A firm that rents out freestyle drones and teaches people to fly them needs a frame for a 5-inch FPV quadcopter, with its video transmitter and antenna fitted. Beginners hit gates and land in wet grass. A damaged corner must be put right at the field, with few spares in the van. The complete aircraft weighs up to 800 g.

The firm fits its own equipment:

- motors with M3 screws on 16 to 19 mm circles and a shaft clip that needs a 6 mm hole
- boards on 30.5 mm (M3) and 20 mm (M2) squares
- cameras with two M2 holes in each side, 5 mm apart
- a T-shaped receiver antenna with 3 mm legs
- battery straps up to 20 mm wide

The transmitter is 37 mm square on the 30.5 mm pattern. Its antenna is 42.5 mm long with a 3.3 mm stem, and its lead ends in a 3.5 mm plug.

The maker is a small drone-equipment firm with printers, a lathe, a laser cutter, routers and mills. Moulders, casters, tube benders, sheet-metal shops and hardware dealers supply the rest.

| Need | Target or limit |
|---|---|
| Volume | 500 a year |
| Propellers | 127 mm, tips at least 20 mm apart |
| Thrust | 15 N per motor; motor seat rises 0.5 mm at most |
| Battery and action camera | 0.41 kg, pressing with 30 N at full throttle |
| Mass with transmitter and antenna | 155 g at most |
| Case pocket, propellers off | 250 × 230 × 60 mm |
| FPV camera | 19, 20 or 22 mm wide, tilting 0 to 45° |
| Height free for the central boards | 16 mm at least |
| Repair of one corner | at most 4 screws drawn besides the motor's own, boards left in place |
| Cost to make, without transmitter and antenna | about 80 US dollars |

**Design reasoning**

## What the flying asks

Four motors at 15 N give 60 N. On an 800 g aircraft that is about 7.6 g, so the 0.41 kg of battery and action camera presses with about 30 N. The hardest steady load is the 15 N at the end of each arm. In a rental fleet the commonest damage will be a broken arm, so the repair limit shapes the layout first.

## Where the motors stand

Tips 20 mm apart need motors at least 147 mm apart. The 230 mm pocket caps the diagonal near 260 mm. I take 230 mm, toward the short end, because short arms are lighter and stiffer.

| Question | Taken | Rejected | What decides |
|---|---|---|---|
| Arm angle from the cross axis | 42° | 45° | At 45° the propellers reach to 17.8 mm from the centre line, over a body up to 19.5 mm to each side. At 42° they stop at 22 mm. |
| Arms | four separate, clamped between two plates | one-piece X | A break in an X means drawing all eight clamp screws, against a limit of four. |
| Video antenna | low behind the tail, rising at 50° | upright on the roof | On the roof it would reach 34 + 42.5 = 77 mm; the pocket allows 60. |
| Structure | flat sheet, bolted | moulded shell | At 500 a year and 80 dollars, sheet needs no large mould. |

The motors then stand 171 mm apart across and 154 mm along. The tips pass 44 and 27 mm apart.

## Arms that one spare can replace

Each arm lies between a 2.5 mm bottom plate and a 2 mm brace. Two M3 screws, 8.5 and 37 mm from the centre, come up from below into press nuts. The nut flanges sit on top of the brace, so tightening pulls them down onto it.

Thrust loads the outer screw with 15 × 106.5 / 28.5 = 56 N. Tightened to 0.9 N m, each screw clamps with 0.9 / (0.2 × 0.003) = 1,500 N.

The arm roots are wedges that close on each other with a gap of 0.05 mm. At 42° the two flanks differ, which would call for left and right arms. Bevelling both faces alike lets one arm serve all four places, two of them turned over.

## Sheet material, and what stands in for it

| Sheet | For | Against |
|---|---|---|
| Phenolic laminate | cheap, routes well | about 7.9 GPa |
| Carbon-epoxy | 55 GPa along the arm | dearer sheet |
| Aluminium | tough | 88 g of carbon plates would become about 154 g (2.7 against 1.55 g/cm³), past the mass limit |

The maker's shop lists no carbon laminate, so phenolic, its only laminate, stands in for it in the parts list. The price is stiffness. An arm is 5 mm thick and about 10.5 mm wide, with a second moment of 103 mm⁴ after its bevels. From the outer screw to the motor is 78 mm, so the seat rises 15 × 78³ / (3 × 7,900 × 103) = 2.9 mm, against 0.5 allowed. With a 38 g motor and propeller, the arm swings at √(5,170 / 0.038) / 2π = 59 Hz, where the flight controller is also working.

Meeting 0.5 mm in phenolic takes arms about 9 mm thick. They add some 34 g and break the mass limit. The same 5 mm arm in carbon-epoxy rises about 0.4 mm if the outer screw holds it rigidly, and 0.57 mm if it bends freely between its screws, so I keep those carbon grades beside the sizes. The clamped root lies between the two: a carbon arm must be measured, and made thicker if it passes 0.5 mm. **Phenolic kits are for fitting and bench work. Nothing flies until the plates are cut from the carbon grades.** Who supplies that sheet, and at what price, has still to be settled.

## A body 28 mm high

The arms and brace take 7 mm above the floor, and the screw tips stand 2.5 mm higher. Standoffs of 28 mm leave 18.5 mm for the central boards. There are eight, in four pairs.

The roof is 2 mm thick. If the full 30 N sat midway between the central pairs, 61.5 mm apart, the moment would be 461 N mm. Beside the 12 mm central opening 20.8 mm of width is left, which gives 33 MPa. Countersunk screws rise only 0.2 mm above the roof, below the surface of a 1.5 mm rubber pad that stops the battery sliding. The roof is 1.6 mm narrower on each side over its middle 40 mm, where a 20 mm strap lies.

## Holding three camera widths

Two soft cheeks sit on the nose standoffs. Pads round the pivots stand 20.4 mm apart. A 20 mm camera has 0.2 mm of play at each side; the webs bend 0.7 mm inward for 19 and 0.8 mm outward for 22. Bumpers reach 8.9 mm ahead of the standoff axes. These two standoffs are plain and only 5 mm across, to leave the camera room.

The 22 mm camera has to tilt between the sleeves too. With the standoffs just 22 mm apart, the sleeves would stop it from about 10°. They stand 24.2 mm apart, which leaves 22.4 mm between the sleeves, 0.2 mm clear of the camera on each side. To carry them, the bottom plate is 1 mm and the roof 0.7 mm wider on each side at the nose than along the body. That adds about 0.2 g, and the bottom plate ends 2.4 mm short of the propellers.

The recess under the camera is 22.4 mm wide as well, and its floor lies 15 mm below the pivot. A body 22 mm high, pivoted at half its height, clears it if it reaches at most √(15² − 11²) = 10.2 mm behind the pivot. The roof is 14 mm above the pivot, so the same body may reach at most √(14² − 11²) = 8.7 mm ahead of the pivot, and a camera with lower holes has less room there. The firm's own cameras must be tried.

The webs and the antenna clips must bend, so they are TPU. Printed nylon would cost about half as much but is too stiff. I estimate 27 dollars for a moulded set, moulds included.

## Pieces and how they are made

| Piece | No. | Material | Process and what it asks |
|---|---|---|---|
| Arm | 4 | phenolic laminate, 5 mm | routed, turned over for the second bevel |
| Bottom plate | 1 | phenolic laminate, 2.5 mm | routed, turned over for bevel and screw lead-ins |
| Brace, top plate | 1 each | phenolic laminate, 2 mm | routed in one set-up, so bevelled above only |
| Battery pad | 1 | EPDM, 1.5 mm | engraved and cut from self-adhesive sheet |
| Standoff | 6 | aluminium 7075-T6 | turned from 7 mm bar, tapped at both ends |
| Nose standoff | 2 | aluminium 7075-T6 | turned from 5.5 mm bar, tapped at both ends |
| Cheeks, left and right | 1 each | TPU | moulded |
| Receiver antenna holder | 1 | TPU | moulded, parted at the clips' axis |
| Antenna mount | 1 | TPU | moulded; the slanted tube is drilled afterwards |

Bought: press nuts, plain nuts, screws with threadlocker, nylon spacers, transmitter and antenna.

## Signal and supply at the tail

The transmitter stands on 5 mm spacers in the rear bay. Its supply socket (7 to 26 V) can be reached from the open side. A 1.8 mm coaxial lead runs back between the tail standoffs and up into the antenna. The frame has no driven axis; the motors belong to the customer.

## Building and mending it

1. Press the nuts into the brace and lay it upside down in a nest. Pins through the 30.5 mm board holes locate every layer.
2. Add the arms and the bottom plate, and drive the eight arm screws.
3. Fit spacers and standoffs, then turn the frame upright.
4. Fit the transmitter, cheeks, receiver holder, antenna mount and antenna.
5. Screw on the roof and stick down the pad.

The soft fittings are 0.3 to 0.6 mm shorter than their room, so the plates clamp on metal. To change an arm, draw its two screws and the one board screw that passes through it. The motor's own four screws and its wires must be freed as well.

## Check against the brief

| Target | Verdict |
|---|---|
| 500 a year | not shown: routing and turning suit 3,500 plates and 4,000 standoffs, but machine hours and the supply of carbon sheet must be settled; moulds serve only the soft pieces |
| Tips 20 mm apart | met: 27 mm at the closest |
| Seat rise 0.5 mm at 15 N | **missed: 2.9 mm in phenolic**; undecided in carbon-epoxy, at 0.4 to 0.57 mm |
| 30 N from battery and camera | to be tested; 33 MPa in the roof |
| 155 g | by estimate 122 + 16 = 138 g in phenolic; carbon plates add about 9 g, and 147 g is too close to call until a complete carbon kit is weighed |
| 250 × 230 × 60 mm | met: 222 × 204 × 52 mm |
| Camera 0 to 45° | to be tested for all three widths; the slots allow the full 45°, and the 22 mm camera has 0.2 mm beside each sleeve but may meet the bottom plate or roof if its body is deep or its holes are low |
| 16 mm for boards | met: 18.5 mm |
| Four screws per corner | met: three, besides the motor's own |
| Motors, boards, receiver antenna | met: slots span the 16 to 19 mm circles round a 6 mm hole; holes lie on 30.5 and 20 mm squares; 2.8 mm clips grip the 3 mm legs |
| Wet grass | open: nothing in the model keeps water off the transmitter; its board needs a protective coating, then a wet trial |
| 80 dollars | not costed in full; flat plates and a single arm design help, but the carbon sheet needed for flight is dearer than phenolic |

Other weak spots: an arm in phenolic breaks at about 49 N at the motor, little reserve for a crash. Carbon arms must be proved against a gate before release. The solid bumpers and the antenna tube's rib may show sink marks.

design.py (build123d, millimetres) builds the pieces and their assembly, and ends with product, the parts list, where each made piece names the folder of its shop programs.

FILE: design.py
"""5-inch FPV freestyle quadcopter frame, with its video transmitter and antenna. The nose points to -Y, +X is the aircraft's left."""
from math import acos, atan, cos, degrees, radians, sin, tan

from build123d import *


# ---- Levels, from the floor up
BUTTON_HEAD_H = 1.65  # the frame stands on its ISO 7380 heads
BOTTOM_T, ARM_T, BRACE_T, TOP_T, PAD_T = 2.5, 5, 2, 2, 1.5
STANDOFF_L = 28
Z_BOTTOM = BUTTON_HEAD_H
Z_DECK = Z_BOTTOM + BOTTOM_T
Z_BRACE = Z_DECK + ARM_T
Z_TOP = Z_DECK + STANDOFF_L
Z_PAD = Z_TOP + TOP_T

# ---- Layout
MOTOR_R = 230 / 2
ARM_ANGLE = 42  # from the cross axis: motors 171 apart across, 154 along
ARM_ANGLES = (ARM_ANGLE, 180 - ARM_ANGLE, 180 + ARM_ANGLE, -ARM_ANGLE)
CLAMP_RADII = (8.5, 37)  # the two screws of each arm
NOSE_POST, FRONT_POST, REAR_POST, TAIL_POST = (14.6, -80.5), (14.5, -32), (14.5, 29.5), (10.5, 89)
STACK_M3, STACK_M2 = 30.5, 20  # the two standard square patterns of FPV boards
VTX_Y = 55.5  # middle of the rear board place
M3, M3_CORE, M3_PITCH = 3, 2.5, 0.5
M3_HOLE, M2_HOLE = 3.2, 2.2
CORNER_R = 0.9  # least inside radius of the plates, but for the ends of the tie slots
PLATE_BEVEL = 0.4
LEAD_IN = 0.3  # chamfer of the holes that screws and standoffs enter

ARM_SHEET = "3K T700 carbon-epoxy, plies 0/90 with 0 along the arm, 55 GPa and 600 MPa in bending at least"
PLATE_SHEET = "3K T700 carbon-epoxy, plies 0/90/+45/-45, 40 GPa and 450 MPa in bending at least"

# ---- Arm: x runs outward from the middle of the frame. Corners are (x, y, radius)
# One piece, bevelled on both faces, fits all four places: two of the four lie turned over
ARM_ROOT_W, ARM_NECK_W, ARM_BEVEL = 11, 10, 0.8
ROOT_PLAY, ROOT_R = 0.025, 1.5  # both flanks of the wedge root stand this far off the planes that they share with the two neighbours
ARM_SIDE = [
    (42, ARM_ROOT_W / 2, 0), (98.5, ARM_NECK_W / 2, 16),
    (MOTOR_R - 7, 10.6, 3), (MOTOR_R, 9, 20), (MOTOR_R + 7.5, 10.6, 3), (MOTOR_R + 20.5, 3.2, 5),
]
MOTOR_RELIEF_D = 6
MOTOR_CIRCLES, MOTOR_SLOT_W = (16, 19), 3.1  # M3 motor bases "16 x 16" and "16 x 19" of the 22 and 23 classes
TIP_WINDOW = [(MOTOR_R + 10.5, 3.4, 1.2), (MOTOR_R + 16.5, 0, 1.2)]

# ---- Bottom plate and brace
BODY_HALF_W = 18.5
LOBE_END, LOBE_R = 41.5, 2
NUT_SEAT_D = 4.2
BRACE_CROTCH_R = 6
BOTTOM_NOSE = [(0, -74.5, 3), (14.6, -87.5, 2.5), (19.6, -79.5, 8)]  # a little wider than the body, to carry the nose standoffs
BOTTOM_SHOULDER_R = 14
BOTTOM_TAIL = [(BODY_HALF_W, 79, 3), (12, 94.5, 3), (6.5, 91.5, 3), (0, 77, 3)]
NOSE_WINDOW = [(2, -53, 1), (6.8, -57, 1), (6.8, -43.5, 1), (2, -38.5, 1)]
BAY_WINDOW = [(3, 13, 1), (10.5, 20, 1), (10.5, 34.5, 1), (3, 27.5, 1)]  # ahead of the arms and behind them
RECESS_W, RECESS_L, RECESS_Y, RECESS_DEPTH, RECESS_R = 22.4, 8.5, -69, 1, 1.5  # room for the lower edge of the camera

# ---- Top plate
TOP_NOSE = [(0, -67.5, 2), (11.6, -88.5, 3), (18.7, -82, 6), (18.7, -75.5, 3), (16.2, -73, 3), (16.2, -56.5, 3), (18, -53.5, 3)]
TOP_FLANK = [(18, -22.5, 3), (16.4, -20, 3), (16.4, 20, 3), (18, 23, 3), (18, 34, 3), (16.4, 36.5, 3), (16.4, 54.5, 3), (14.8, 57.5, 3)]  # the waists take 20 mm straps
TOP_TAIL = [
    (14.8, 78, 3), (16.2, 81, 3), (16.2, 86, 3), (11.3, 95, 1.5), (6.5, 92, 3),
    (2, 83.5, 3), (2, 77.5, CORNER_R), (7.6, 83.4, CORNER_R), (8.8, 80.8, CORNER_R), (0, 71, 1.5),
]
TIE_SLOT, TIE_SLOT_W = ((4, 82.8), (5.3, 84.8)), 1.5
VENT = [(4.2, -44.5, CORNER_R), (4.2, -51, 1.5), (12.2, -62.5, CORNER_R), (12.2, -56, 1.5)]
VENT_PITCH, VENT_COUNT = 10, 2
FRONT_SLOT = [(2.5, -10, CORNER_R), (2.5, -32, 1.5), (9.2, -42, CORNER_R), (9.2, -21, 1.5)]
REAR_SLOT = [(2.4, 14.5, CORNER_R), (8.8, 23, 1.5), (8.8, 71, CORNER_R), (2.4, 61.5, 1.5)]
HEX_AF, HEX_R = 12, 2
SINK_D, SINK_HEAD_H, SINK_RIM_H = 6, 1.7, 0.2  # DIN 7991 M3; the head's rim stands above the plate

# ---- Battery pad
PAD_FRONT = [(0, -33.5, 1), (FRONT_SLOT[0][0], -31.5, 1), *[FRONT_SLOT[k] for k in (0, 3)], (FRONT_SLOT[3][0], -34, 0), (TOP_FLANK[0][0], -27.5, 1)]
PAD_REAR = [(TOP_FLANK[-1][0], 77.5, 1), (7.5, 77.5, 1), (0, 69.5, 1.5)]
PAD_NOTCH_D = 7.4
GRIP_PITCH, GRIP_W, GRIP_DEPTH = 1.8, 0.3, 0.3  # crossed grooves that leave a field of small studs

# ---- Standoffs
COLLAR_D, COLLAR_L, WAIST_D, TAPER_L, END_CHAMFER = 6.3, 7, 5.2, 1, 0.3
NOSE_POST_D, NOSE_CHAMFER = 5, 0.2  # the two inside the cheeks are plain and slim, to leave room for the camera
TAP_DEPTH, CORE_DEPTH, MOUTH_D = 7.5, 9.5, 3.4  # M3 at both ends

# ---- TPU fittings: z = 0 is their underside
SLEEVE_D, CHEEK_SLEEVE_D = 8.6, 8.8
GRIP, SLIP = 0.2, 0.1  # a soft bore is this much under its rod where it grips, and this much over where it only guides
END_PLAY = 0.3  # of each fitting, so that the plates always clamp on the standoffs
CHEEK_H, CHEEK_GRIP_L = STANDOFF_L - END_PLAY, 8  # a cheek grips at its upper end only, and goes on with about 30 N
CAMERA_WIDTHS, CAMERA_PLAY = (19, 20, 22), 0.2  # micro, digital and mini cameras; play on each side
WEB_X, WEB_T = CAMERA_WIDTHS[2] / 2 + CAMERA_PLAY, 2.3  # inner face and thickness of the webs; sleeves and bumpers are flush with that face, so the corners of the widest camera tilt on between them
SEAT_X, SEAT_D = CAMERA_WIDTHS[1] / 2 + CAMERA_PLAY, 5  # a low pad round each pivot bears on the camera; the soft web gives 0.7 inward or 0.8 outward
BUMPER_SIDE = [(-4, 0), (-7.5, 10), (-8.9, 19), (-8.5, 23.5), (-5, CHEEK_H)]  # (y, z): an arc through the first three, then two facets
WEB_SIDE = [(0, 0, 0), (9, 0, 0), (22, 18.5, 1.5), (16.5, CHEEK_H, 0), (0, CHEEK_H, 0)]  # (y, z, radius)
WEB_ROOT = CHEEK_SLEEVE_D / 2 + 0.1  # where it leaves the sleeve
CAMERA_PIVOT, LOCK_R, LOCK_ARC = (9.5, 14), 5, (45, 45)  # the camera's M2 side screws; the slot's start and sweep, for 0 to 45 degrees of tilt
HOLDER_H = 5
EAR_X, EAR_W, EAR_Y, EAR_D = 17.5, 4, 100.5, 8  # outer face, width, axis and diameter; the ears end flush with the holder's underside
CLIP_BORE, CLIP_THROAT, CLIP_MOUTH = 2.8, 2, 3.6  # the 3 mm legs of a T-shaped receiver antenna snap in from below
CROSSBAR_Y, CROSSBAR_Z = (94, 97), (2, 6)
TIE_SEAT_X, TIE_SEAT_W, TIE_SEAT_DEPTH = 4, 3, 0.6  # for the two 2.5 mm ties that hold that antenna's hub on the crossbar
MOUNT_H = STANDOFF_L - HOLDER_H - 2 * END_PLAY
SCOOP_Z, SCOOP_BACK, SCOOP_R = (4, 18.5), 1.6, 2.5  # the sleeves are open in front
BRIDGE_Y, BRIDGE_H = (91, 94), 13
TUBE_D, TUBE_L = 6.4, 9  # behind the bridge; it stretches over the antenna's MMCX plug and grips the stem

# ---- Antenna: z runs up its stem from the tube's lower end
ANTENNA_FOOT, ANTENNA_RISE = (0, 97.5, 16.3), 50
STEM_D, STEM_L, STEM_TAIL = 3.3, 25, 1
TUBE_BORE = STEM_D - GRIP
CAP_D, CAP_RIM_D, CAP_H, CAP_RIM_H, NECK_D, NECK_L = 15.4, 16.4, 12, 3.5, 5.6, 4.5
COAX_D, COAX_SAG = 1.8, (-1, 87.5, 9.4)

# ---- Video transmitter and hardware
VTX_SIZE, VTX_BODY_L, VTX_EAR_W, VTX_BOARD_T = 37, 23, 7, 1.6
SHIELD_W, SHIELD_L, SHIELD_H = 36, 21.5, 3.2
MMCX_D, MMCX_SOCKET_L, MMCX_PLUG_L, MMCX_NOSE_D, MMCX_NOSE_L = 3.5, 3, 7, 2.4, 2.5
MMCX_X = 3  # beside the supply socket
JST_SIZE, JST_X, JST_GAP = (8, 4.3, 2.9), -5.5, 0.3  # keyed 6-way JST SH socket for supply, video and control, in a notch of the shield's rear edge
JST_Y = (SHIELD_L - JST_SIZE[1]) / 2
SPACER_D, SPACER_H = 6.5, 5
Z_VTX = Z_DECK + SPACER_H
NUT_FLANGE_D, NUT_FLANGE_H, NUT_SHANK_D, NUT_SHANK_L = 6.8, 1.5, 4.25, 1.8  # the shank's knurl stands out to 4.5 and cuts its own grooves; it is drawn plain
NUT_DISH_D, NUT_DISH_DEPTH = 4.8, 0.2
ARM_SCREW_L, POST_SCREW_L, VTX_SCREW_L = 12, 8, 12  # each fills its nut, or goes 5.5 or more into its standoff

ON_BASE = (Align.CENTER, Align.CENTER, Align.MIN)
UNDER_BASE = (Align.CENTER, Align.CENTER, Align.MAX)


def on_arm(along, across=0, angle=ARM_ANGLE):
    """A place given along and across an arm, as (x, y) of the frame."""
    a = radians(angle)
    return along * cos(a) - across * sin(a), along * sin(a) + across * cos(a)


def in_arm(x, y):
    """A place of the frame, as (along, across) of the rear left arm."""
    return on_arm(x, y, -ARM_ANGLE)


def square(side, y=0):
    return [(sx * side / 2, y + sy * side / 2) for sx in (1, -1) for sy in (1, -1)]


def flip_x(corners):
    return [(-x, y, r) for x, y, r in reversed(corners)]


def flip_y(corners):
    return [(x, -y, r) for x, y, r in reversed(corners)]


def both_sides(half):
    """The whole outline of a half that is symmetric about the Y axis."""
    return half + flip_x([c for c in half if c[0]])


def rounded(corners):
    """A polygon with each corner rounded to its own radius."""
    with BuildSketch() as shape:
        Polygon(*[c[:2] for c in corners], align=None)
        for x, y, radius in corners:
            if radius:
                fillet(shape.vertices().sort_by_distance((x, y, 0))[0], radius)
    return shape.sketch


def lobe_edge_at(x, side):
    """Where the edge of a rear lobe (side 1: toward the tail, -1: toward the waist) crosses x, as y."""
    return x * tan(radians(ARM_ANGLE)) + side * ARM_ROOT_W / 2 / cos(radians(ARM_ANGLE))


POSTS = [(side * x, y) for x, y in (NOSE_POST, FRONT_POST, REAR_POST, TAIL_POST) for side in (1, -1)]
CLAMP_SCREWS = [on_arm(r, 0, a) for a in ARM_ANGLES for r in CLAMP_RADII]
VTX_SCREWS = square(STACK_M3, VTX_Y)
LOBE = [(BODY_HALF_W, lobe_edge_at(BODY_HALF_W, -1), 1.5), (*on_arm(LOBE_END, -ARM_ROOT_W / 2), LOBE_R), (*on_arm(LOBE_END, ARM_ROOT_W / 2), LOBE_R)]
BOTTOM_M3_HOLES = POSTS + CLAMP_SCREWS + square(STACK_M3) + VTX_SCREWS
BOTTOM_M2_HOLES = square(STACK_M2) + square(STACK_M2, VTX_Y)
BOTTOM_LEAD_INS = POSTS + CLAMP_SCREWS + VTX_SCREWS
ARM_STACK_M3, ARM_STACK_M2 = (in_arm(side / 2, side / 2) for side in (STACK_M3, STACK_M2))


# ---- Outlines of the flat pieces

def arm_outline():
    """One flank of the root lies along the frame's cross axis and the other along its length, so the four roots close on each other all round."""
    a, half = radians(ARM_ANGLE), ARM_ROOT_W / 2
    root = [((ROOT_PLAY + half * cos(a)) / sin(a), -half), in_arm(ROOT_PLAY, ROOT_PLAY), ((ROOT_PLAY + half * sin(a)) / cos(a), half)]
    return rounded([(*corner, ROOT_R) for corner in root] + ARM_SIDE + flip_y(ARM_SIDE))


def arm_openings():
    inner, outer = MOTOR_CIRCLES
    with BuildSketch() as openings:
        with Locations((MOTOR_R, 0)):
            Circle(MOTOR_RELIEF_D / 2)
            with PolarLocations((inner + outer) / 4, 4, start_angle=45):
                SlotCenterToCenter((outer - inner) / 2, MOTOR_SLOT_W)
        add(rounded(TIP_WINDOW + flip_y(TIP_WINDOW[:1])))
    return openings.sketch


def bottom_outline():
    y = lobe_edge_at(BODY_HALF_W, 1)
    shoulder = [(BODY_HALF_W, -40.5, BOTTOM_SHOULDER_R), (*on_arm(LOBE_END, -ARM_ROOT_W / 2, -ARM_ANGLE), LOBE_R)]
    return rounded(both_sides(BOTTOM_NOSE + shoulder + flip_y(LOBE[:2]) + LOBE + [(BODY_HALF_W, y, 3)] + BOTTOM_TAIL))


def bottom_openings():
    with BuildSketch() as openings:
        for window in (NOSE_WINDOW, BAY_WINDOW, flip_y(BAY_WINDOW)):
            add(rounded(window))
        mirror(about=Plane.YZ)
    return openings.sketch


def camera_recess():
    with BuildSketch() as recess:
        with Locations((0, RECESS_Y)):
            RectangleRounded(RECESS_W, RECESS_L, RECESS_R)
    return recess.sketch


def brace_outline():
    rear = LOBE + [(0, lobe_edge_at(0, 1), BRACE_CROTCH_R)]
    return rounded(both_sides(flip_y(rear) + rear))


def top_outline():
    return rounded(both_sides(TOP_NOSE + TOP_FLANK + TOP_TAIL))


def shared_openings():
    """The rear slots and the hexagon, which go through top plate and pad alike."""
    with BuildSketch() as openings:
        RegularPolygon(HEX_AF / 2, 6, major_radius=False, rotation=30)
        fillet(openings.vertices(), HEX_R)
        add([rounded(REAR_SLOT), rounded(flip_x(REAR_SLOT))])
    return openings.sketch


def top_openings():
    with BuildSketch() as openings:
        with Locations([(0, -k * VENT_PITCH) for k in range(VENT_COUNT)]):
            add(rounded(VENT))
        add(rounded(FRONT_SLOT))
        mirror(about=Plane.YZ)
        add(shared_openings())
    return openings.sketch


def pad_outline():
    with BuildSketch() as pad:
        add(rounded(both_sides(PAD_FRONT + TOP_FLANK + PAD_REAR)))
        add(shared_openings(), mode=Mode.SUBTRACT)
        with Locations([(side * x, y) for x, y in (FRONT_POST, REAR_POST) for side in (1, -1)]):
            Circle(PAD_NOTCH_D / 2, mode=Mode.SUBTRACT)
    return pad.sketch


def grip_lines():
    """Where the pad's grooves cross the Y axis; they run at 45 degrees either way."""
    step, reach = GRIP_PITCH / sin(radians(45)), TOP_FLANK[0][0]
    return [k * step for k in range(round((PAD_FRONT[0][1] - reach) / step), round((PAD_REAR[0][1] + reach) / step))]



def make_arm():
    with BuildPart() as arm:
        extrude(arm_outline(), ARM_T, dir=(0, 0, 1))
        chamfer([edge for face in arm.faces().filter_by(Plane.XY) for edge in face.edges()], ARM_BEVEL)
        extrude(arm_openings(), ARM_T, dir=(0, 0, 1), mode=Mode.SUBTRACT)
        for face in (Plane.XY.offset(ARM_T), Plane.XY.reverse()):
            with Locations(face), Locations([(r, 0) for r in CLAMP_RADII]):
                CounterSinkHole(M3_HOLE / 2, M3_HOLE / 2 + LEAD_IN, counter_sink_angle=90)
        with Locations(ARM_STACK_M3):
            Hole(M3_HOLE / 2)
        with Locations(ARM_STACK_M2):
            Hole(M2_HOLE / 2)
    return arm.part


def make_bottom_plate():
    with BuildPart() as plate:
        extrude(bottom_outline(), BOTTOM_T, dir=(0, 0, 1))
        chamfer([edge for face in plate.faces().filter_by(Plane.XY) for edge in face.edges()], PLATE_BEVEL)
        extrude(bottom_openings(), BOTTOM_T, dir=(0, 0, 1), mode=Mode.SUBTRACT)
        with BuildSketch(Plane.XY.offset(BOTTOM_T)):
            add(camera_recess())
        extrude(amount=-RECESS_DEPTH, mode=Mode.SUBTRACT)
        with Locations(BOTTOM_M3_HOLES):
            Hole(M3_HOLE / 2)
        with Locations(BOTTOM_M2_HOLES):
            Hole(M2_HOLE / 2)
        with Locations(BOTTOM_LEAD_INS):
            Cone(M3_HOLE / 2 + LEAD_IN, M3_HOLE / 2 - LEAD_IN, 2 * LEAD_IN, align=ON_BASE, mode=Mode.SUBTRACT)
    return plate.part


def make_brace():
    with BuildPart() as brace:
        extrude(brace_outline(), BRACE_T, dir=(0, 0, 1))
        chamfer(brace.faces().sort_by(Axis.Z)[-1].outer_wire().edges(), PLATE_BEVEL)
        with Locations(CLAMP_SCREWS):
            Hole(NUT_SEAT_D / 2)
        with Locations(square(STACK_M3)):
            Hole(M3_HOLE / 2)
        with Locations(square(STACK_M2)):
            Hole(M2_HOLE / 2)
    return brace.part


def make_top_plate():
    with BuildPart() as plate:
        extrude(top_outline(), TOP_T, dir=(0, 0, 1))
        chamfer(plate.faces().sort_by(Axis.Z)[-1].outer_wire().edges(), PLATE_BEVEL)
        with BuildSketch():
            add(top_openings())
            for side in (1, -1):
                SlotArc(Edge.make_line(*[(side * x, y) for x, y in TIE_SLOT]), TIE_SLOT_W)
        extrude(amount=TOP_T, mode=Mode.SUBTRACT)
        with Locations([(x, y, TOP_T) for x, y in POSTS]):
            CounterSinkHole(M3_HOLE / 2, SINK_D / 2, counter_sink_angle=90)
    return plate.part


def make_battery_pad():
    with BuildPart() as pad:
        extrude(pad_outline(), PAD_T, dir=(0, 0, 1))
        for slant in (45, -45):
            with BuildSketch(Plane.XY.offset(PAD_T - GRIP_DEPTH)):
                with Locations([(0, y) for y in grip_lines()]):
                    Rectangle(3 * TOP_FLANK[0][0], GRIP_W, rotation=slant)
            extrude(amount=PAD_T, clean=False, mode=Mode.SUBTRACT)
    return pad.part


# ---- Turned pieces

def standoff_side():
    """(radius, z) from one end of the outside to the other."""
    half = [(COLLAR_D / 2 - END_CHAMFER, 0), (COLLAR_D / 2, END_CHAMFER), (COLLAR_D / 2, COLLAR_L), (WAIST_D / 2, COLLAR_L + TAPER_L)]
    return half + [(r, STANDOFF_L - z) for r, z in reversed(half)]


def nose_standoff_side():
    half = [(NOSE_POST_D / 2 - NOSE_CHAMFER, 0), (NOSE_POST_D / 2, NOSE_CHAMFER)]
    return half + [(r, STANDOFF_L - z) for r, z in reversed(half)]


def tapped_post(side):
    bore = [(0, CORE_DEPTH + M3_CORE / 2 / tan(radians(59))), (M3_CORE / 2, CORE_DEPTH), (M3_CORE / 2, TAP_DEPTH), (M3 / 2, TAP_DEPTH), (M3 / 2, (MOUTH_D - M3) / 2), (MOUTH_D / 2, 0)]
    with BuildPart() as post:
        with BuildSketch(Plane.XZ):
            Polygon(*bore, *side, *[(r, STANDOFF_L - z) for r, z in reversed(bore)], align=None)
        revolve(axis=Axis.Z)
    return post.part


def make_standoff():
    return tapped_post(standoff_side())


def make_nose_standoff():
    return tapped_post(nose_standoff_side())


# ---- Soft fittings of TPU 95A. The shop's printers take no TPU, so they are moulded in it

def sleeve_bore(post_d, height, grip_l=None):
    """The room for a standoff, with a lead-in below. It grips all along, or over grip_l at its upper end."""
    tight, loose = (post_d - GRIP) / 2, (post_d + SLIP) / 2
    wall = [(loose, LEAD_IN), (loose, height - grip_l - 1), (tight, height - grip_l)] if grip_l else [(tight, LEAD_IN)]
    with BuildPart() as bore:
        with BuildSketch(Plane.XZ):
            Polygon((0, 0), (wall[0][0] + LEAD_IN, 0), *wall, (tight, height), (0, height), align=None)
        revolve(axis=Axis.Z)
    return bore.part


def cheek_plan():
    """Sleeve and bumper from above: flat toward the camera, and sloping from the sleeve to the nose outside."""
    radius, inner, reach = CHEEK_SLEEVE_D / 2, WEB_X - NOSE_POST[0], 0.5 - min(y for y, _ in BUMPER_SIDE)
    touch = Vector(0, -radius).rotate(Axis.Z, degrees(acos(radius / reach)))
    with BuildSketch() as plan:
        Circle(radius)
        Polygon((-radius, 0), (-radius, -reach), (0, -reach), (touch.X, touch.Y), (0, 0), align=None)
        split(bisect_by=Plane.YZ.offset(inner), keep=Keep.TOP)
    return plan.sketch


def make_left_cheek():
    """Built round its standoff's axis."""
    with BuildPart() as cheek:
        extrude(cheek_plan(), CHEEK_H, dir=(0, 0, 1))
        with BuildSketch(Plane.YZ):  # the bumper's crescent
            with BuildLine():
                ThreePointArc(*BUMPER_SIDE[:3])
                Polyline(*BUMPER_SIDE[2:], (CHEEK_SLEEVE_D, CHEEK_H), (CHEEK_SLEEVE_D, 0), BUMPER_SIDE[0])
            make_face()
        extrude(amount=CHEEK_SLEEVE_D, both=True, mode=Mode.INTERSECT)
        with BuildSketch(Plane.YZ.offset(WEB_X - NOSE_POST[0])):  # web
            add(rounded(WEB_SIDE))
        extrude(amount=WEB_T, dir=(1, 0, 0))
        with Locations(Plane((SEAT_X - NOSE_POST[0], *CAMERA_PIVOT), z_dir=(1, 0, 0))):  # the camera's seat
            Cone(SEAT_D / 2, (SEAT_D + WEB_X - SEAT_X) / 2, WEB_X - SEAT_X, align=ON_BASE)
        with BuildSketch(Plane.YZ):  # pivot hole and locking slot
            with Locations(CAMERA_PIVOT):
                Circle(M2_HOLE / 2)
            with BuildLine(mode=Mode.PRIVATE):
                lock = CenterArc(CAMERA_PIVOT, LOCK_R, *LOCK_ARC)
            SlotArc(lock, M2_HOLE)
        extrude(amount=CHEEK_SLEEVE_D, both=True, mode=Mode.SUBTRACT)
        add(sleeve_bore(NOSE_POST_D, CHEEK_H, CHEEK_GRIP_L), mode=Mode.SUBTRACT)
    return cheek.part


def make_right_cheek():
    with BuildPart() as cheek:
        add(mirror(make_left_cheek(), about=Plane.YZ, mode=Mode.PRIVATE))
    return cheek.part


def make_receiver_holder():
    x, y = TAIL_POST
    radius, inner = EAR_D / 2, EAR_X - EAR_W
    (front, back), (low, high) = CROSSBAR_Y, CROSSBAR_Z
    with BuildPart() as holder:
        with BuildSketch(Plane.YZ):  # an ear and its arm, seen from the side
            Polygon((y, 0), (EAR_Y, 0), (EAR_Y, high), (front, high), (front - 0.5, HOLDER_H), (y, HOLDER_H), align=None)
            with Locations((EAR_Y, radius)):
                Circle(radius)
        extrude(amount=EAR_X, dir=(1, 0, 0))
        with BuildSketch():  # the same from above
            Polygon((x, y), (x + SLEEVE_D / 2, y), (EAR_X, EAR_Y - radius), (EAR_X, EAR_Y + EAR_D), (inner, EAR_Y + EAR_D), (inner, back), (x - SLEEVE_D / 3, back), (x - SLEEVE_D / 3, y), align=None)
        extrude(amount=EAR_D, dir=(0, 0, 1), mode=Mode.INTERSECT)
        with Locations(TAIL_POST):
            Cylinder(SLEEVE_D / 2, HOLDER_H, align=ON_BASE)
        with Locations((0, front, low)):  # crossbar
            Box(inner, back - front, high - low, align=Align.MIN)
        with Locations([(TIE_SEAT_X, front, z) for z in CROSSBAR_Z]):
            Box(TIE_SEAT_W, EAR_D, 2 * TIE_SEAT_DEPTH, mode=Mode.SUBTRACT)
        with BuildSketch(Plane.YZ):  # clip
            with Locations((EAR_Y, radius)):
                Circle(CLIP_BORE / 2)
                Polygon(*[c[:2] for c in both_sides([(CLIP_MOUTH / 2, -radius, 0), (CLIP_THROAT / 2, -radius / 2, 0), (CLIP_THROAT / 2, 0, 0)])], align=None)
        extrude(amount=EAR_X, dir=(1, 0, 0), mode=Mode.SUBTRACT)
        with Locations(TAIL_POST):
            add(sleeve_bore(COLLAR_D, HOLDER_H), mode=Mode.SUBTRACT)
        mirror(about=Plane.YZ)
    return holder.part


def antenna_plane(drop=0):
    """Its z runs up the antenna from the tube's lower end; drop: the height of the piece's own origin."""
    return Plane(Vector(ANTENNA_FOOT) - (0, 0, drop), x_dir=(1, 0, 0), z_dir=(0, cos(radians(ANTENNA_RISE)), sin(radians(ANTENNA_RISE))))


def antenna_mount_blank():
    """As moulded, before the slanted bore of its tube is drilled."""
    x, y = TAIL_POST
    low, high = SCOOP_Z
    front, back = BRIDGE_Y
    tube = antenna_plane(Z_DECK + HOLDER_H)
    with BuildPart() as mount:
        with BuildSketch(tube):  # the tube, and its rib to the bridge
            Circle(TUBE_D / 2)
            Rectangle(TUBE_D, BRIDGE_H, align=(Align.CENTER, Align.MAX))
        extrude(amount=TUBE_L)
        split(bisect_by=Plane.XZ.offset(-back), keep=Keep.BOTTOM)
        with Locations((x, y), (-x, y)):
            Cylinder(SLEEVE_D / 2, MOUNT_H, align=ON_BASE)
        with BuildSketch(Plane.XY.offset(MOUNT_H)):  # bridge
            add(rounded(both_sides([(x - SLEEVE_D / 2 - 1, front, 0), (x - SLEEVE_D / 2 + 0.5, y, 0), (x, y, 0), (x, back, 1)])))
        extrude(amount=BRIDGE_H, dir=(0, 0, -1))
        with BuildSketch(Plane.YZ):  # scoops
            add(rounded([(y - SLEEVE_D, low, 0), (y - SCOOP_BACK, low, SCOOP_R), (y - SCOOP_BACK, high, SCOOP_R), (y - SLEEVE_D, high, 0)]))
        extrude(amount=BODY_HALF_W, both=True, mode=Mode.SUBTRACT)
        with Locations((x, y), (-x, y)):
            add(sleeve_bore(COLLAR_D, MOUNT_H), mode=Mode.SUBTRACT)
    return mount.part


def make_antenna_mount():
    with BuildPart() as mount:
        add(antenna_mount_blank())
        with Locations(antenna_plane(Z_DECK + HOLDER_H).offset(TUBE_L)):
            CounterSinkHole(TUBE_BORE / 2, TUBE_BORE / 2 + LEAD_IN, TUBE_L, counter_sink_angle=90)
    return mount.part


# ---- Bought pieces

def make_button_screw(length):
    """ISO 7380 M3."""
    with BuildPart() as screw:
        with BuildSketch(Plane.XZ):
            with BuildLine():
                Polyline((1.2, BUTTON_HEAD_H), (0, BUTTON_HEAD_H), (0, -length), (1.15, -length), (M3 / 2, 0.35 - length), (M3 / 2, 0), (2.85, 0), (2.85, 0.25))
                RadiusArc((2.85, 0.25), (1.2, BUTTON_HEAD_H), -3)
            make_face()
        revolve(axis=Axis.Z)
        with BuildSketch(Plane.XY.offset(BUTTON_HEAD_H)):
            RegularPolygon(1, 6, major_radius=False)
        extrude(amount=-1.1, mode=Mode.SUBTRACT)
    return screw.part


def make_top_screw():
    """DIN 7991 M3."""
    with BuildPart() as screw:
        with BuildSketch(Plane.XZ):
            Polygon((0, 0), (0, -POST_SCREW_L), (1.15, -POST_SCREW_L), (M3 / 2, 0.35 - POST_SCREW_L), (M3 / 2, -SINK_HEAD_H), (SINK_D / 2, -SINK_RIM_H), (SINK_D / 2, 0), align=None)
        revolve(axis=Axis.Z)
        with BuildSketch():
            RegularPolygon(1, 6, major_radius=False)
        extrude(amount=-1.2, mode=Mode.SUBTRACT)
    return screw.part


def make_press_nut():
    with BuildPart() as nut:
        Cylinder(NUT_FLANGE_D / 2, NUT_FLANGE_H, align=ON_BASE)
        chamfer(nut.edges().sort_by(Axis.Z)[-1], 0.3)
        Cylinder(NUT_SHANK_D / 2, NUT_SHANK_L, align=UNDER_BASE)
        chamfer(nut.edges().sort_by(Axis.Z)[0], 0.3)
        with Locations((0, 0, NUT_FLANGE_H)):
            CounterBoreHole(M3 / 2, NUT_DISH_D / 2, NUT_DISH_DEPTH)
    return nut.part


def make_vtx_nut():
    """ISO 4032 M3."""
    with BuildPart() as nut:
        with BuildSketch():
            RegularPolygon(5.5 / 2, 6, major_radius=False)
            Circle(M3 / 2, mode=Mode.SUBTRACT)
        extrude(amount=2.4)
    return nut.part


def make_vtx_spacer():
    """Tapped through, so that it holds its screw as a stud for the board."""
    with BuildPart() as spacer:
        Cylinder(SPACER_D / 2, SPACER_H, align=ON_BASE)
        Hole(M3 / 2)
    return spacer.part


def make_vtx_board():
    half, waist, ear = VTX_SIZE / 2, VTX_BODY_L / 2, VTX_SIZE / 2 - VTX_EAR_W
    quarter = [(half, half, 3), (ear, half, 3), (ear - 3, waist, 1)]
    with BuildPart() as board:
        extrude(rounded(both_sides(flip_y(quarter) + quarter)), VTX_BOARD_T, dir=(0, 0, 1))
        with Locations(square(STACK_M3)):
            Hole(M3_HOLE / 2)
        with Locations((-9, 0, 0), (9, 0, 0)):  # regulator coil and processor
            Box(5, 5, 1.8, align=UNDER_BASE)
    return board.part


def make_vtx_shield():
    """The shield can with the MMCX socket; z = 0 is the board's upper face."""
    with BuildPart() as shield:
        with BuildSketch():
            RectangleRounded(SHIELD_W, SHIELD_L, 0.6)
        extrude(amount=SHIELD_H)
        fillet(shield.faces().sort_by(Axis.Z)[-1].edges(), 0.3)
        with BuildSketch(Plane.XY.offset(0.8)):  # latch windows of the lid
            with GridLocations(SHIELD_W, 13, 2, 2):
                Rectangle(1, 3)
        extrude(amount=1.4, mode=Mode.SUBTRACT)
        with Locations([(side * (SHIELD_W / 2 + 0.5), 0, SHIELD_H / 2) for side in (1, -1)]):  # its dimples
            Sphere(0.8, rotation=(0, 0, 90), mode=Mode.SUBTRACT)
        with Locations((JST_X, JST_Y, 0)):
            Box(JST_SIZE[0] + 2 * JST_GAP, JST_SIZE[1] + 2 * JST_GAP, SHIELD_H, align=ON_BASE, mode=Mode.SUBTRACT)
        with BuildSketch(Plane((MMCX_X, SHIELD_L / 2, MMCX_D / 2), z_dir=(0, 1, 0))):
            Rectangle(MMCX_D, MMCX_D)
            Circle(MMCX_NOSE_D / 2, mode=Mode.SUBTRACT)
        extrude(amount=MMCX_SOCKET_L)
    return shield.part


def make_vtx_socket():
    """JST SH, side entry, with its mouth toward the tail; z = 0 is the board's upper face."""
    width, depth, height = JST_SIZE
    with BuildPart() as socket:
        Box(*JST_SIZE, align=ON_BASE)
        with BuildSketch(Plane((0, depth / 2, height / 2), x_dir=(1, 0, 0), z_dir=(0, 1, 0))):
            Rectangle(width - 1.8, height - 1)
            with Locations((0, 0.4)):  # key ways
                Rectangle(width - 1, 0.7)
        extrude(amount=-3, mode=Mode.SUBTRACT)
    return socket.part


def make_antenna_plug():
    """Straight MMCX plug; z = 0 is the socket's mouth."""
    with BuildPart() as plug:
        Cylinder(MMCX_D / 2, MMCX_PLUG_L / 2, align=ON_BASE)
        Cylinder(MMCX_NOSE_D / 2, MMCX_PLUG_L, align=ON_BASE)
        Cylinder(MMCX_NOSE_D / 2, MMCX_NOSE_L, align=UNDER_BASE)
    return plug.part


def make_antenna_stem():
    with BuildPart() as stem:
        with Locations((0, 0, -STEM_TAIL)):
            Cylinder(STEM_D / 2, STEM_L + STEM_TAIL, align=ON_BASE)
        chamfer(stem.edges().sort_by(Axis.Z)[0], 0.5)
    return stem.part


def make_antenna_cap():
    """z = 0 is the end of its neck."""
    top = NECK_L + CAP_H
    with BuildPart() as cap:
        with BuildSketch(Plane.XZ):
            add(rounded([
                (0, 0, 0), (NECK_D / 2 - 0.4, 0, 0), (NECK_D / 2 + 0.4, NECK_L, 0), (CAP_RIM_D / 2, NECK_L, 1.5), (CAP_RIM_D / 2, NECK_L + CAP_RIM_H, 0),
                (CAP_D / 2, NECK_L + CAP_RIM_H + 0.5, 0), (CAP_D / 2, top, 2), (0, top, 0)]))
        revolve(axis=Axis.Z)
    return cap.part


if __name__ == "__main__":
    arm, standoff, nose_standoff, press_nut, top_screw = make_arm(), make_standoff(), make_nose_standoff(), make_press_nut(), make_top_screw()
    arm_screw, post_screw, vtx_screw = (make_button_screw(n) for n in (ARM_SCREW_L, POST_SCREW_L, VTX_SCREW_L))
    spacer, vtx_nut = make_vtx_spacer(), make_vtx_nut()
    FROM_BELOW = (180, 0, 0)
    antenna = antenna_plane()
    socket = Vector(MMCX_X, VTX_Y + SHIELD_L / 2 + MMCX_SOCKET_L, Z_VTX + VTX_BOARD_T + MMCX_D / 2)

    assembly = Compound(children=[
        Location((0, 0, Z_BOTTOM)) * make_bottom_plate(),  # Bottom plate-1
        *[Rotation(0, 0, a) * (Location((0, 0, Z_BRACE), FROM_BELOW) if k % 2 else Location((0, 0, Z_DECK))) * arm for k, a in enumerate(ARM_ANGLES)],  # Arm
        Location((0, 0, Z_BRACE)) * make_brace(),  # Brace-1
        *[Location((x, y, Z_BRACE + BRACE_T)) * press_nut for x, y in CLAMP_SCREWS],  # Press nut
        *[Location((x, y, Z_BOTTOM), FROM_BELOW) * arm_screw for x, y in CLAMP_SCREWS],  # Arm screw
        *[Location((x, y, Z_DECK)) * nose_standoff for x, y in POSTS[:2]],  # Nose standoff
        *[Location((x, y, Z_DECK)) * standoff for x, y in POSTS[2:]],  # Standoff
        *[Location((x, y, Z_BOTTOM), FROM_BELOW) * post_screw for x, y in POSTS],  # Lower screw
        Location((NOSE_POST[0], NOSE_POST[1], Z_DECK)) * make_left_cheek(),  # Left cheek-1
        Location((-NOSE_POST[0], NOSE_POST[1], Z_DECK)) * make_right_cheek(),  # Right cheek-1
        Location((0, 0, Z_DECK)) * make_receiver_holder(),  # Receiver antenna holder-1
        Location((0, 0, Z_DECK + HOLDER_H)) * make_antenna_mount(),  # Antenna mount-1
        *[Location((x, y, Z_BOTTOM), FROM_BELOW) * vtx_screw for x, y in VTX_SCREWS],  # Transmitter screw
        *[Location((x, y, Z_DECK)) * spacer for x, y in VTX_SCREWS],  # Transmitter spacer
        Location((0, VTX_Y, Z_VTX)) * make_vtx_board(),  # Transmitter board-1
        Location((0, VTX_Y, Z_VTX + VTX_BOARD_T)) * make_vtx_shield(),  # Transmitter shield-1
        Location((JST_X, VTX_Y + JST_Y, Z_VTX + VTX_BOARD_T)) * make_vtx_socket(),  # Transmitter socket-1
        *[Location((x, y, Z_VTX + VTX_BOARD_T)) * vtx_nut for x, y in VTX_SCREWS],  # Transmitter nut
        Location(antenna) * make_antenna_stem(),  # Antenna stem-1
        Location(antenna.offset(STEM_L)) * make_antenna_cap(),  # Antenna cap-1
        Location(socket, (-90, 0, 0)) * make_antenna_plug(),  # Antenna plug-1
        Location((0, 0, Z_TOP)) * make_top_plate(),  # Top plate-1
        *[Location((x, y, Z_PAD + SINK_RIM_H)) * top_screw for x, y in POSTS],  # Top screw
        Location((0, 0, Z_PAD)) * make_battery_pad(),  # Battery pad-1
    ])

    def copies(name, count):
        return [f"{name}-{k + 1}" for k in range(count)]

    def web_angle(camera_w):
        """How far a web bends outward until its pad lies on a camera of that width."""
        return round(degrees(atan((camera_w / 2 - SEAT_X) / (CAMERA_PIVOT[0] - WEB_ROOT))), 1)

    UP, DOWN = [0, 0, 1], [0, 0, -1]
    STANDOFFS = copies("Nose standoff", 2) + copies("Standoff", len(POSTS) - 2)
    CARBON = {"material": "phenolic laminate", "finish": "#48484b plastic"}
    SOFT = {"material": "TPU", "finish": "#d6d6d4 plastic"}  # Shore 95A
    TAPPED_POST = {"material": "aluminium 7075-T6", "finish": "aluminium", "threads": [
        {"male": False, "d": M3, "pitch": M3_PITCH, "from": [0, 0, z], "to": [0, 0, abs(z - TAP_DEPTH)]} for z in (0, STANDOFF_L)]}
    VTX = "5.8 GHz video transmitter 7-26 V 4 W, 30.5 mm pattern, MMCX"
    ANTENNA = "5.8 GHz circular-polarised antenna with coaxial lead"

    product = {
        "name": "5-inch FPV freestyle quadcopter frame",
        "yearly": 500,
        "part_of": "5-inch FPV quadcopter",
        "pieces": {
            "Bottom plate": {"folder": "bottom_plate", **CARBON},
            "Arm": {"folder": "arm", **CARBON},
            "Brace": {"folder": "brace", **CARBON},
            "Top plate": {"folder": "top_plate", **CARBON},
            "Battery pad": {"folder": "battery_pad", "material": "rubber EPDM", "finish": "#555558 rubber"},
            "Standoff": {"folder": "standoff", **TAPPED_POST},
            "Nose standoff": {"folder": "nose_standoff", **TAPPED_POST},
            "Left cheek": {"folder": "left_cheek", **SOFT},
            "Right cheek": {"folder": "right_cheek", **SOFT},
            "Receiver antenna holder": {"folder": "receiver_holder", **SOFT},
            "Antenna mount": {"folder": "antenna_mount", **SOFT},
            "Press nut": {"bought": "knurled press nut M3 for 2 mm plate", "material": "steel", "finish": "zinc steel", "grams": 0.4, "threads": [
                {"male": False, "d": M3, "pitch": M3_PITCH, "from": [0, 0, NUT_FLANGE_H - NUT_DISH_DEPTH], "to": [0, 0, -NUT_SHANK_L]}]},
            # The arm screws, grade 10.9, are tightened to 0.9 N m: 1500 N each, so that an arm's face holds 450 N against the 200 N of full thrust.
            # The standoffs' screws take 0.4 N m and the transmitter's 0.2. All are bought with a patch of medium threadlocker, which their names leave out
            "Arm screw": {"bought": f"ISO7380 M3x{ARM_SCREW_L}", "finish": "blackened steel"},
            "Lower screw": {"bought": f"ISO7380 M3x{POST_SCREW_L}", "finish": "blackened steel"},
            "Top screw": {"bought": f"countersunk socket screw DIN 7991 M3x{POST_SCREW_L}", "material": "steel", "finish": "blackened steel", "grams": 0.5, "threads": [
                {"male": True, "d": M3, "pitch": M3_PITCH, "from": [0, 0, -SINK_HEAD_H], "to": [0, 0, -POST_SCREW_L]}]},
            "Transmitter screw": {"bought": f"ISO7380 M3x{VTX_SCREW_L}", "finish": "blackened steel"},
            "Transmitter spacer": {"bought": f"tapped nylon spacer M3 {SPACER_D} x {SPACER_H}", "material": "PA6", "finish": "black plastic", "grams": 0.15, "threads": [
                {"male": False, "d": M3, "pitch": M3_PITCH, "from": [0, 0, 0], "to": [0, 0, SPACER_H]}]},
            "Transmitter nut": {"bought": "ISO4032 M3", "finish": "blackened steel"},
            "Transmitter board": {"bought": VTX, "material": "FR4", "finish": "black plastic", "grams": 4.4},
            "Transmitter shield": {"bought": VTX, "material": "nickel silver", "finish": "chrome", "grams": 2.5},
            "Transmitter socket": {"bought": VTX, "material": "PA6", "finish": "white plastic", "grams": 0.1},
            "Antenna stem": {"bought": ANTENNA, "material": "PVC", "finish": "black plastic", "grams": 1},
            "Antenna cap": {"bought": ANTENNA, "material": "PC", "finish": "#ff7358 plastic", "grams": 2.5},
            # The plug comes on the antenna's lead, and is listed apart because it is fitted apart
            "Antenna plug": {"bought": "MMCX straight plug for coaxial lead", "material": "brass", "finish": "brass", "grams": 0.4},
        },
        # The frame is sold without motors and camera: it is one body, with no axis and no drive.
        "bodies": {"frame": ["Bottom plate-1"]},
        "joins": [
            *[[nut, "Brace-1", "press"] for nut in copies("Press nut", len(CLAMP_SCREWS))],
            *[[cheek, post, "press"] for cheek, post in zip(("Left cheek-1", "Right cheek-1"), STANDOFFS)],
            *[[fitting, post, "press"] for fitting in ("Receiver antenna holder-1", "Antenna mount-1") for post in STANDOFFS[-2:]],
            ["Antenna stem-1", "Antenna mount-1", "press"],
            ["Antenna plug-1", "Transmitter shield-1", "press"],  # an MMCX plug snaps in by its own spring ring
            ["Battery pad-1", "Top plate-1", "glue"],  # the pad's self-adhesive back
        ],
        # The cheeks stand fast on their standoffs. Only their soft webs give, to suit the camera's width.
        "limbs": [{"name": f"{side} web", "of": f"{side.title()} cheek-1", "box": [[-CHEEK_SLEEVE_D, WEB_ROOT, -1], [CHEEK_SLEEVE_D, WEB_SIDE[2][0] + 1, STANDOFF_L]],
                   "at": [way * (WEB_X + WEB_T / 2), NOSE_POST[1] + WEB_ROOT, Z_DECK + CHEEK_H / 2], "axis": [0, 0, -way], "range": [web_angle(CAMERA_WIDTHS[0]), web_angle(CAMERA_WIDTHS[2])]}
                  for side, way in (("left", 1), ("right", -1))],
        # The frame has no supply of its own. The transmitter takes 7 to 26 V, 0.6 A at most, at its keyed socket, which a finger reaches
        # through the open side of the rear bay; the lead to it comes with the builder's stack.
        # Its radio output goes through the MMCX plug and the coaxial lead (core and screen) to the antenna.
        "cables": [{"d": COAX_D, "finish": "black rubber", "through": [
            ["frame", list(socket + (0, MMCX_PLUG_L, 0)), [0, 1, 0]],
            ["frame", list(COAX_SAG), [-0.15, 1, 0]],
            ["frame", list(antenna.offset(-STEM_TAIL).origin), list(antenna.z_dir)]]}],
        # The core is built upside down in a nest. Its pins stand through the 30.5 mm stack holes of brace, arms and bottom plate and through
        # the arms' shaft reliefs, and a rest lies under each motor pad, so every layer stays located while the screws are driven downward.
        # Each spacer and standoff is then held on the plate by one gripper while the other drives its screw; after that the frame is turned upright.
        "order": [
            {"put": ["Brace-1"]},
            {"put": copies("Press nut", len(CLAMP_SCREWS)), "from": UP, "travel": 10},
            *[{"put": [name], "from": DOWN, "travel": 20} for name in copies("Arm", len(ARM_ANGLES))],
            {"put": ["Bottom plate-1"], "from": DOWN, "travel": 20},
            {"put": copies("Arm screw", len(CLAMP_SCREWS)), "from": DOWN, "travel": 20},
            *[step for held, screw in zip(copies("Transmitter spacer", len(VTX_SCREWS)) + STANDOFFS, copies("Transmitter screw", len(VTX_SCREWS)) + copies("Lower screw", len(POSTS)))
              for step in ({"put": [held], "from": UP, "travel": 20}, {"put": [screw], "from": DOWN, "travel": 20})],
            {"put": ["Transmitter board-1", "Transmitter shield-1", "Transmitter socket-1"], "from": UP, "travel": 40},
            {"put": copies("Transmitter nut", len(VTX_SCREWS)), "from": UP, "travel": 20},
            {"put": ["Left cheek-1", "Right cheek-1", "Receiver antenna holder-1"], "from": UP, "travel": 40},
            {"put": ["Antenna mount-1"], "from": UP, "travel": 40},
            {"put": ["Antenna stem-1", "Antenna cap-1"], "from": list(antenna.z_dir), "travel": 30},
            {"put": ["Antenna plug-1"], "from": [0, 1, 0], "travel": 6},
            {"put": ["Top plate-1"], "from": UP, "travel": 30},
            {"put": copies("Top screw", len(POSTS)), "from": UP, "travel": 20},
            {"put": ["Battery pad-1"], "from": UP, "travel": 20},
        ],
        "spec": {
            "grams": 122 + 16,  # the kit, plus an estimate for the transmitter, its hardware and the antenna
            "mates": [["Brace-1", f"holes {STACK_M3}"], ["Brace-1", f"holes {STACK_M2}"], ["Bottom plate-1", f"holes {STACK_M3}"], ["Arm-1", f"PCD {MOTOR_CIRCLES[0]}"]],
            # A 2207 motor pulls 15 N at full throttle.
            "loads": [{"on": name, "newtons": 15, "way": UP, "at": [*on_arm(MOTOR_R, 0, a), Z_BRACE]} for name, a in zip(copies("Arm", len(ARM_ANGLES)), ARM_ANGLES)],
        },
        # A battery of 250 g and an action camera of 160 g, at the 7.5 g of full throttle. The camera sits on the nose; both are put on the pad
        "tools": [{"on": "Battery pad-1", "at": [0, 0, Z_PAD + PAD_T], "payload_kg": 0.41}],
        "carries": [{"on": ["Battery pad-1"], "newtons": 30}],
        "show": [{"move": {"left web": a, "right web": a}, "seconds": 1.5} for a in [*map(web_angle, reversed(CAMERA_WIDTHS)), 0]],
    }
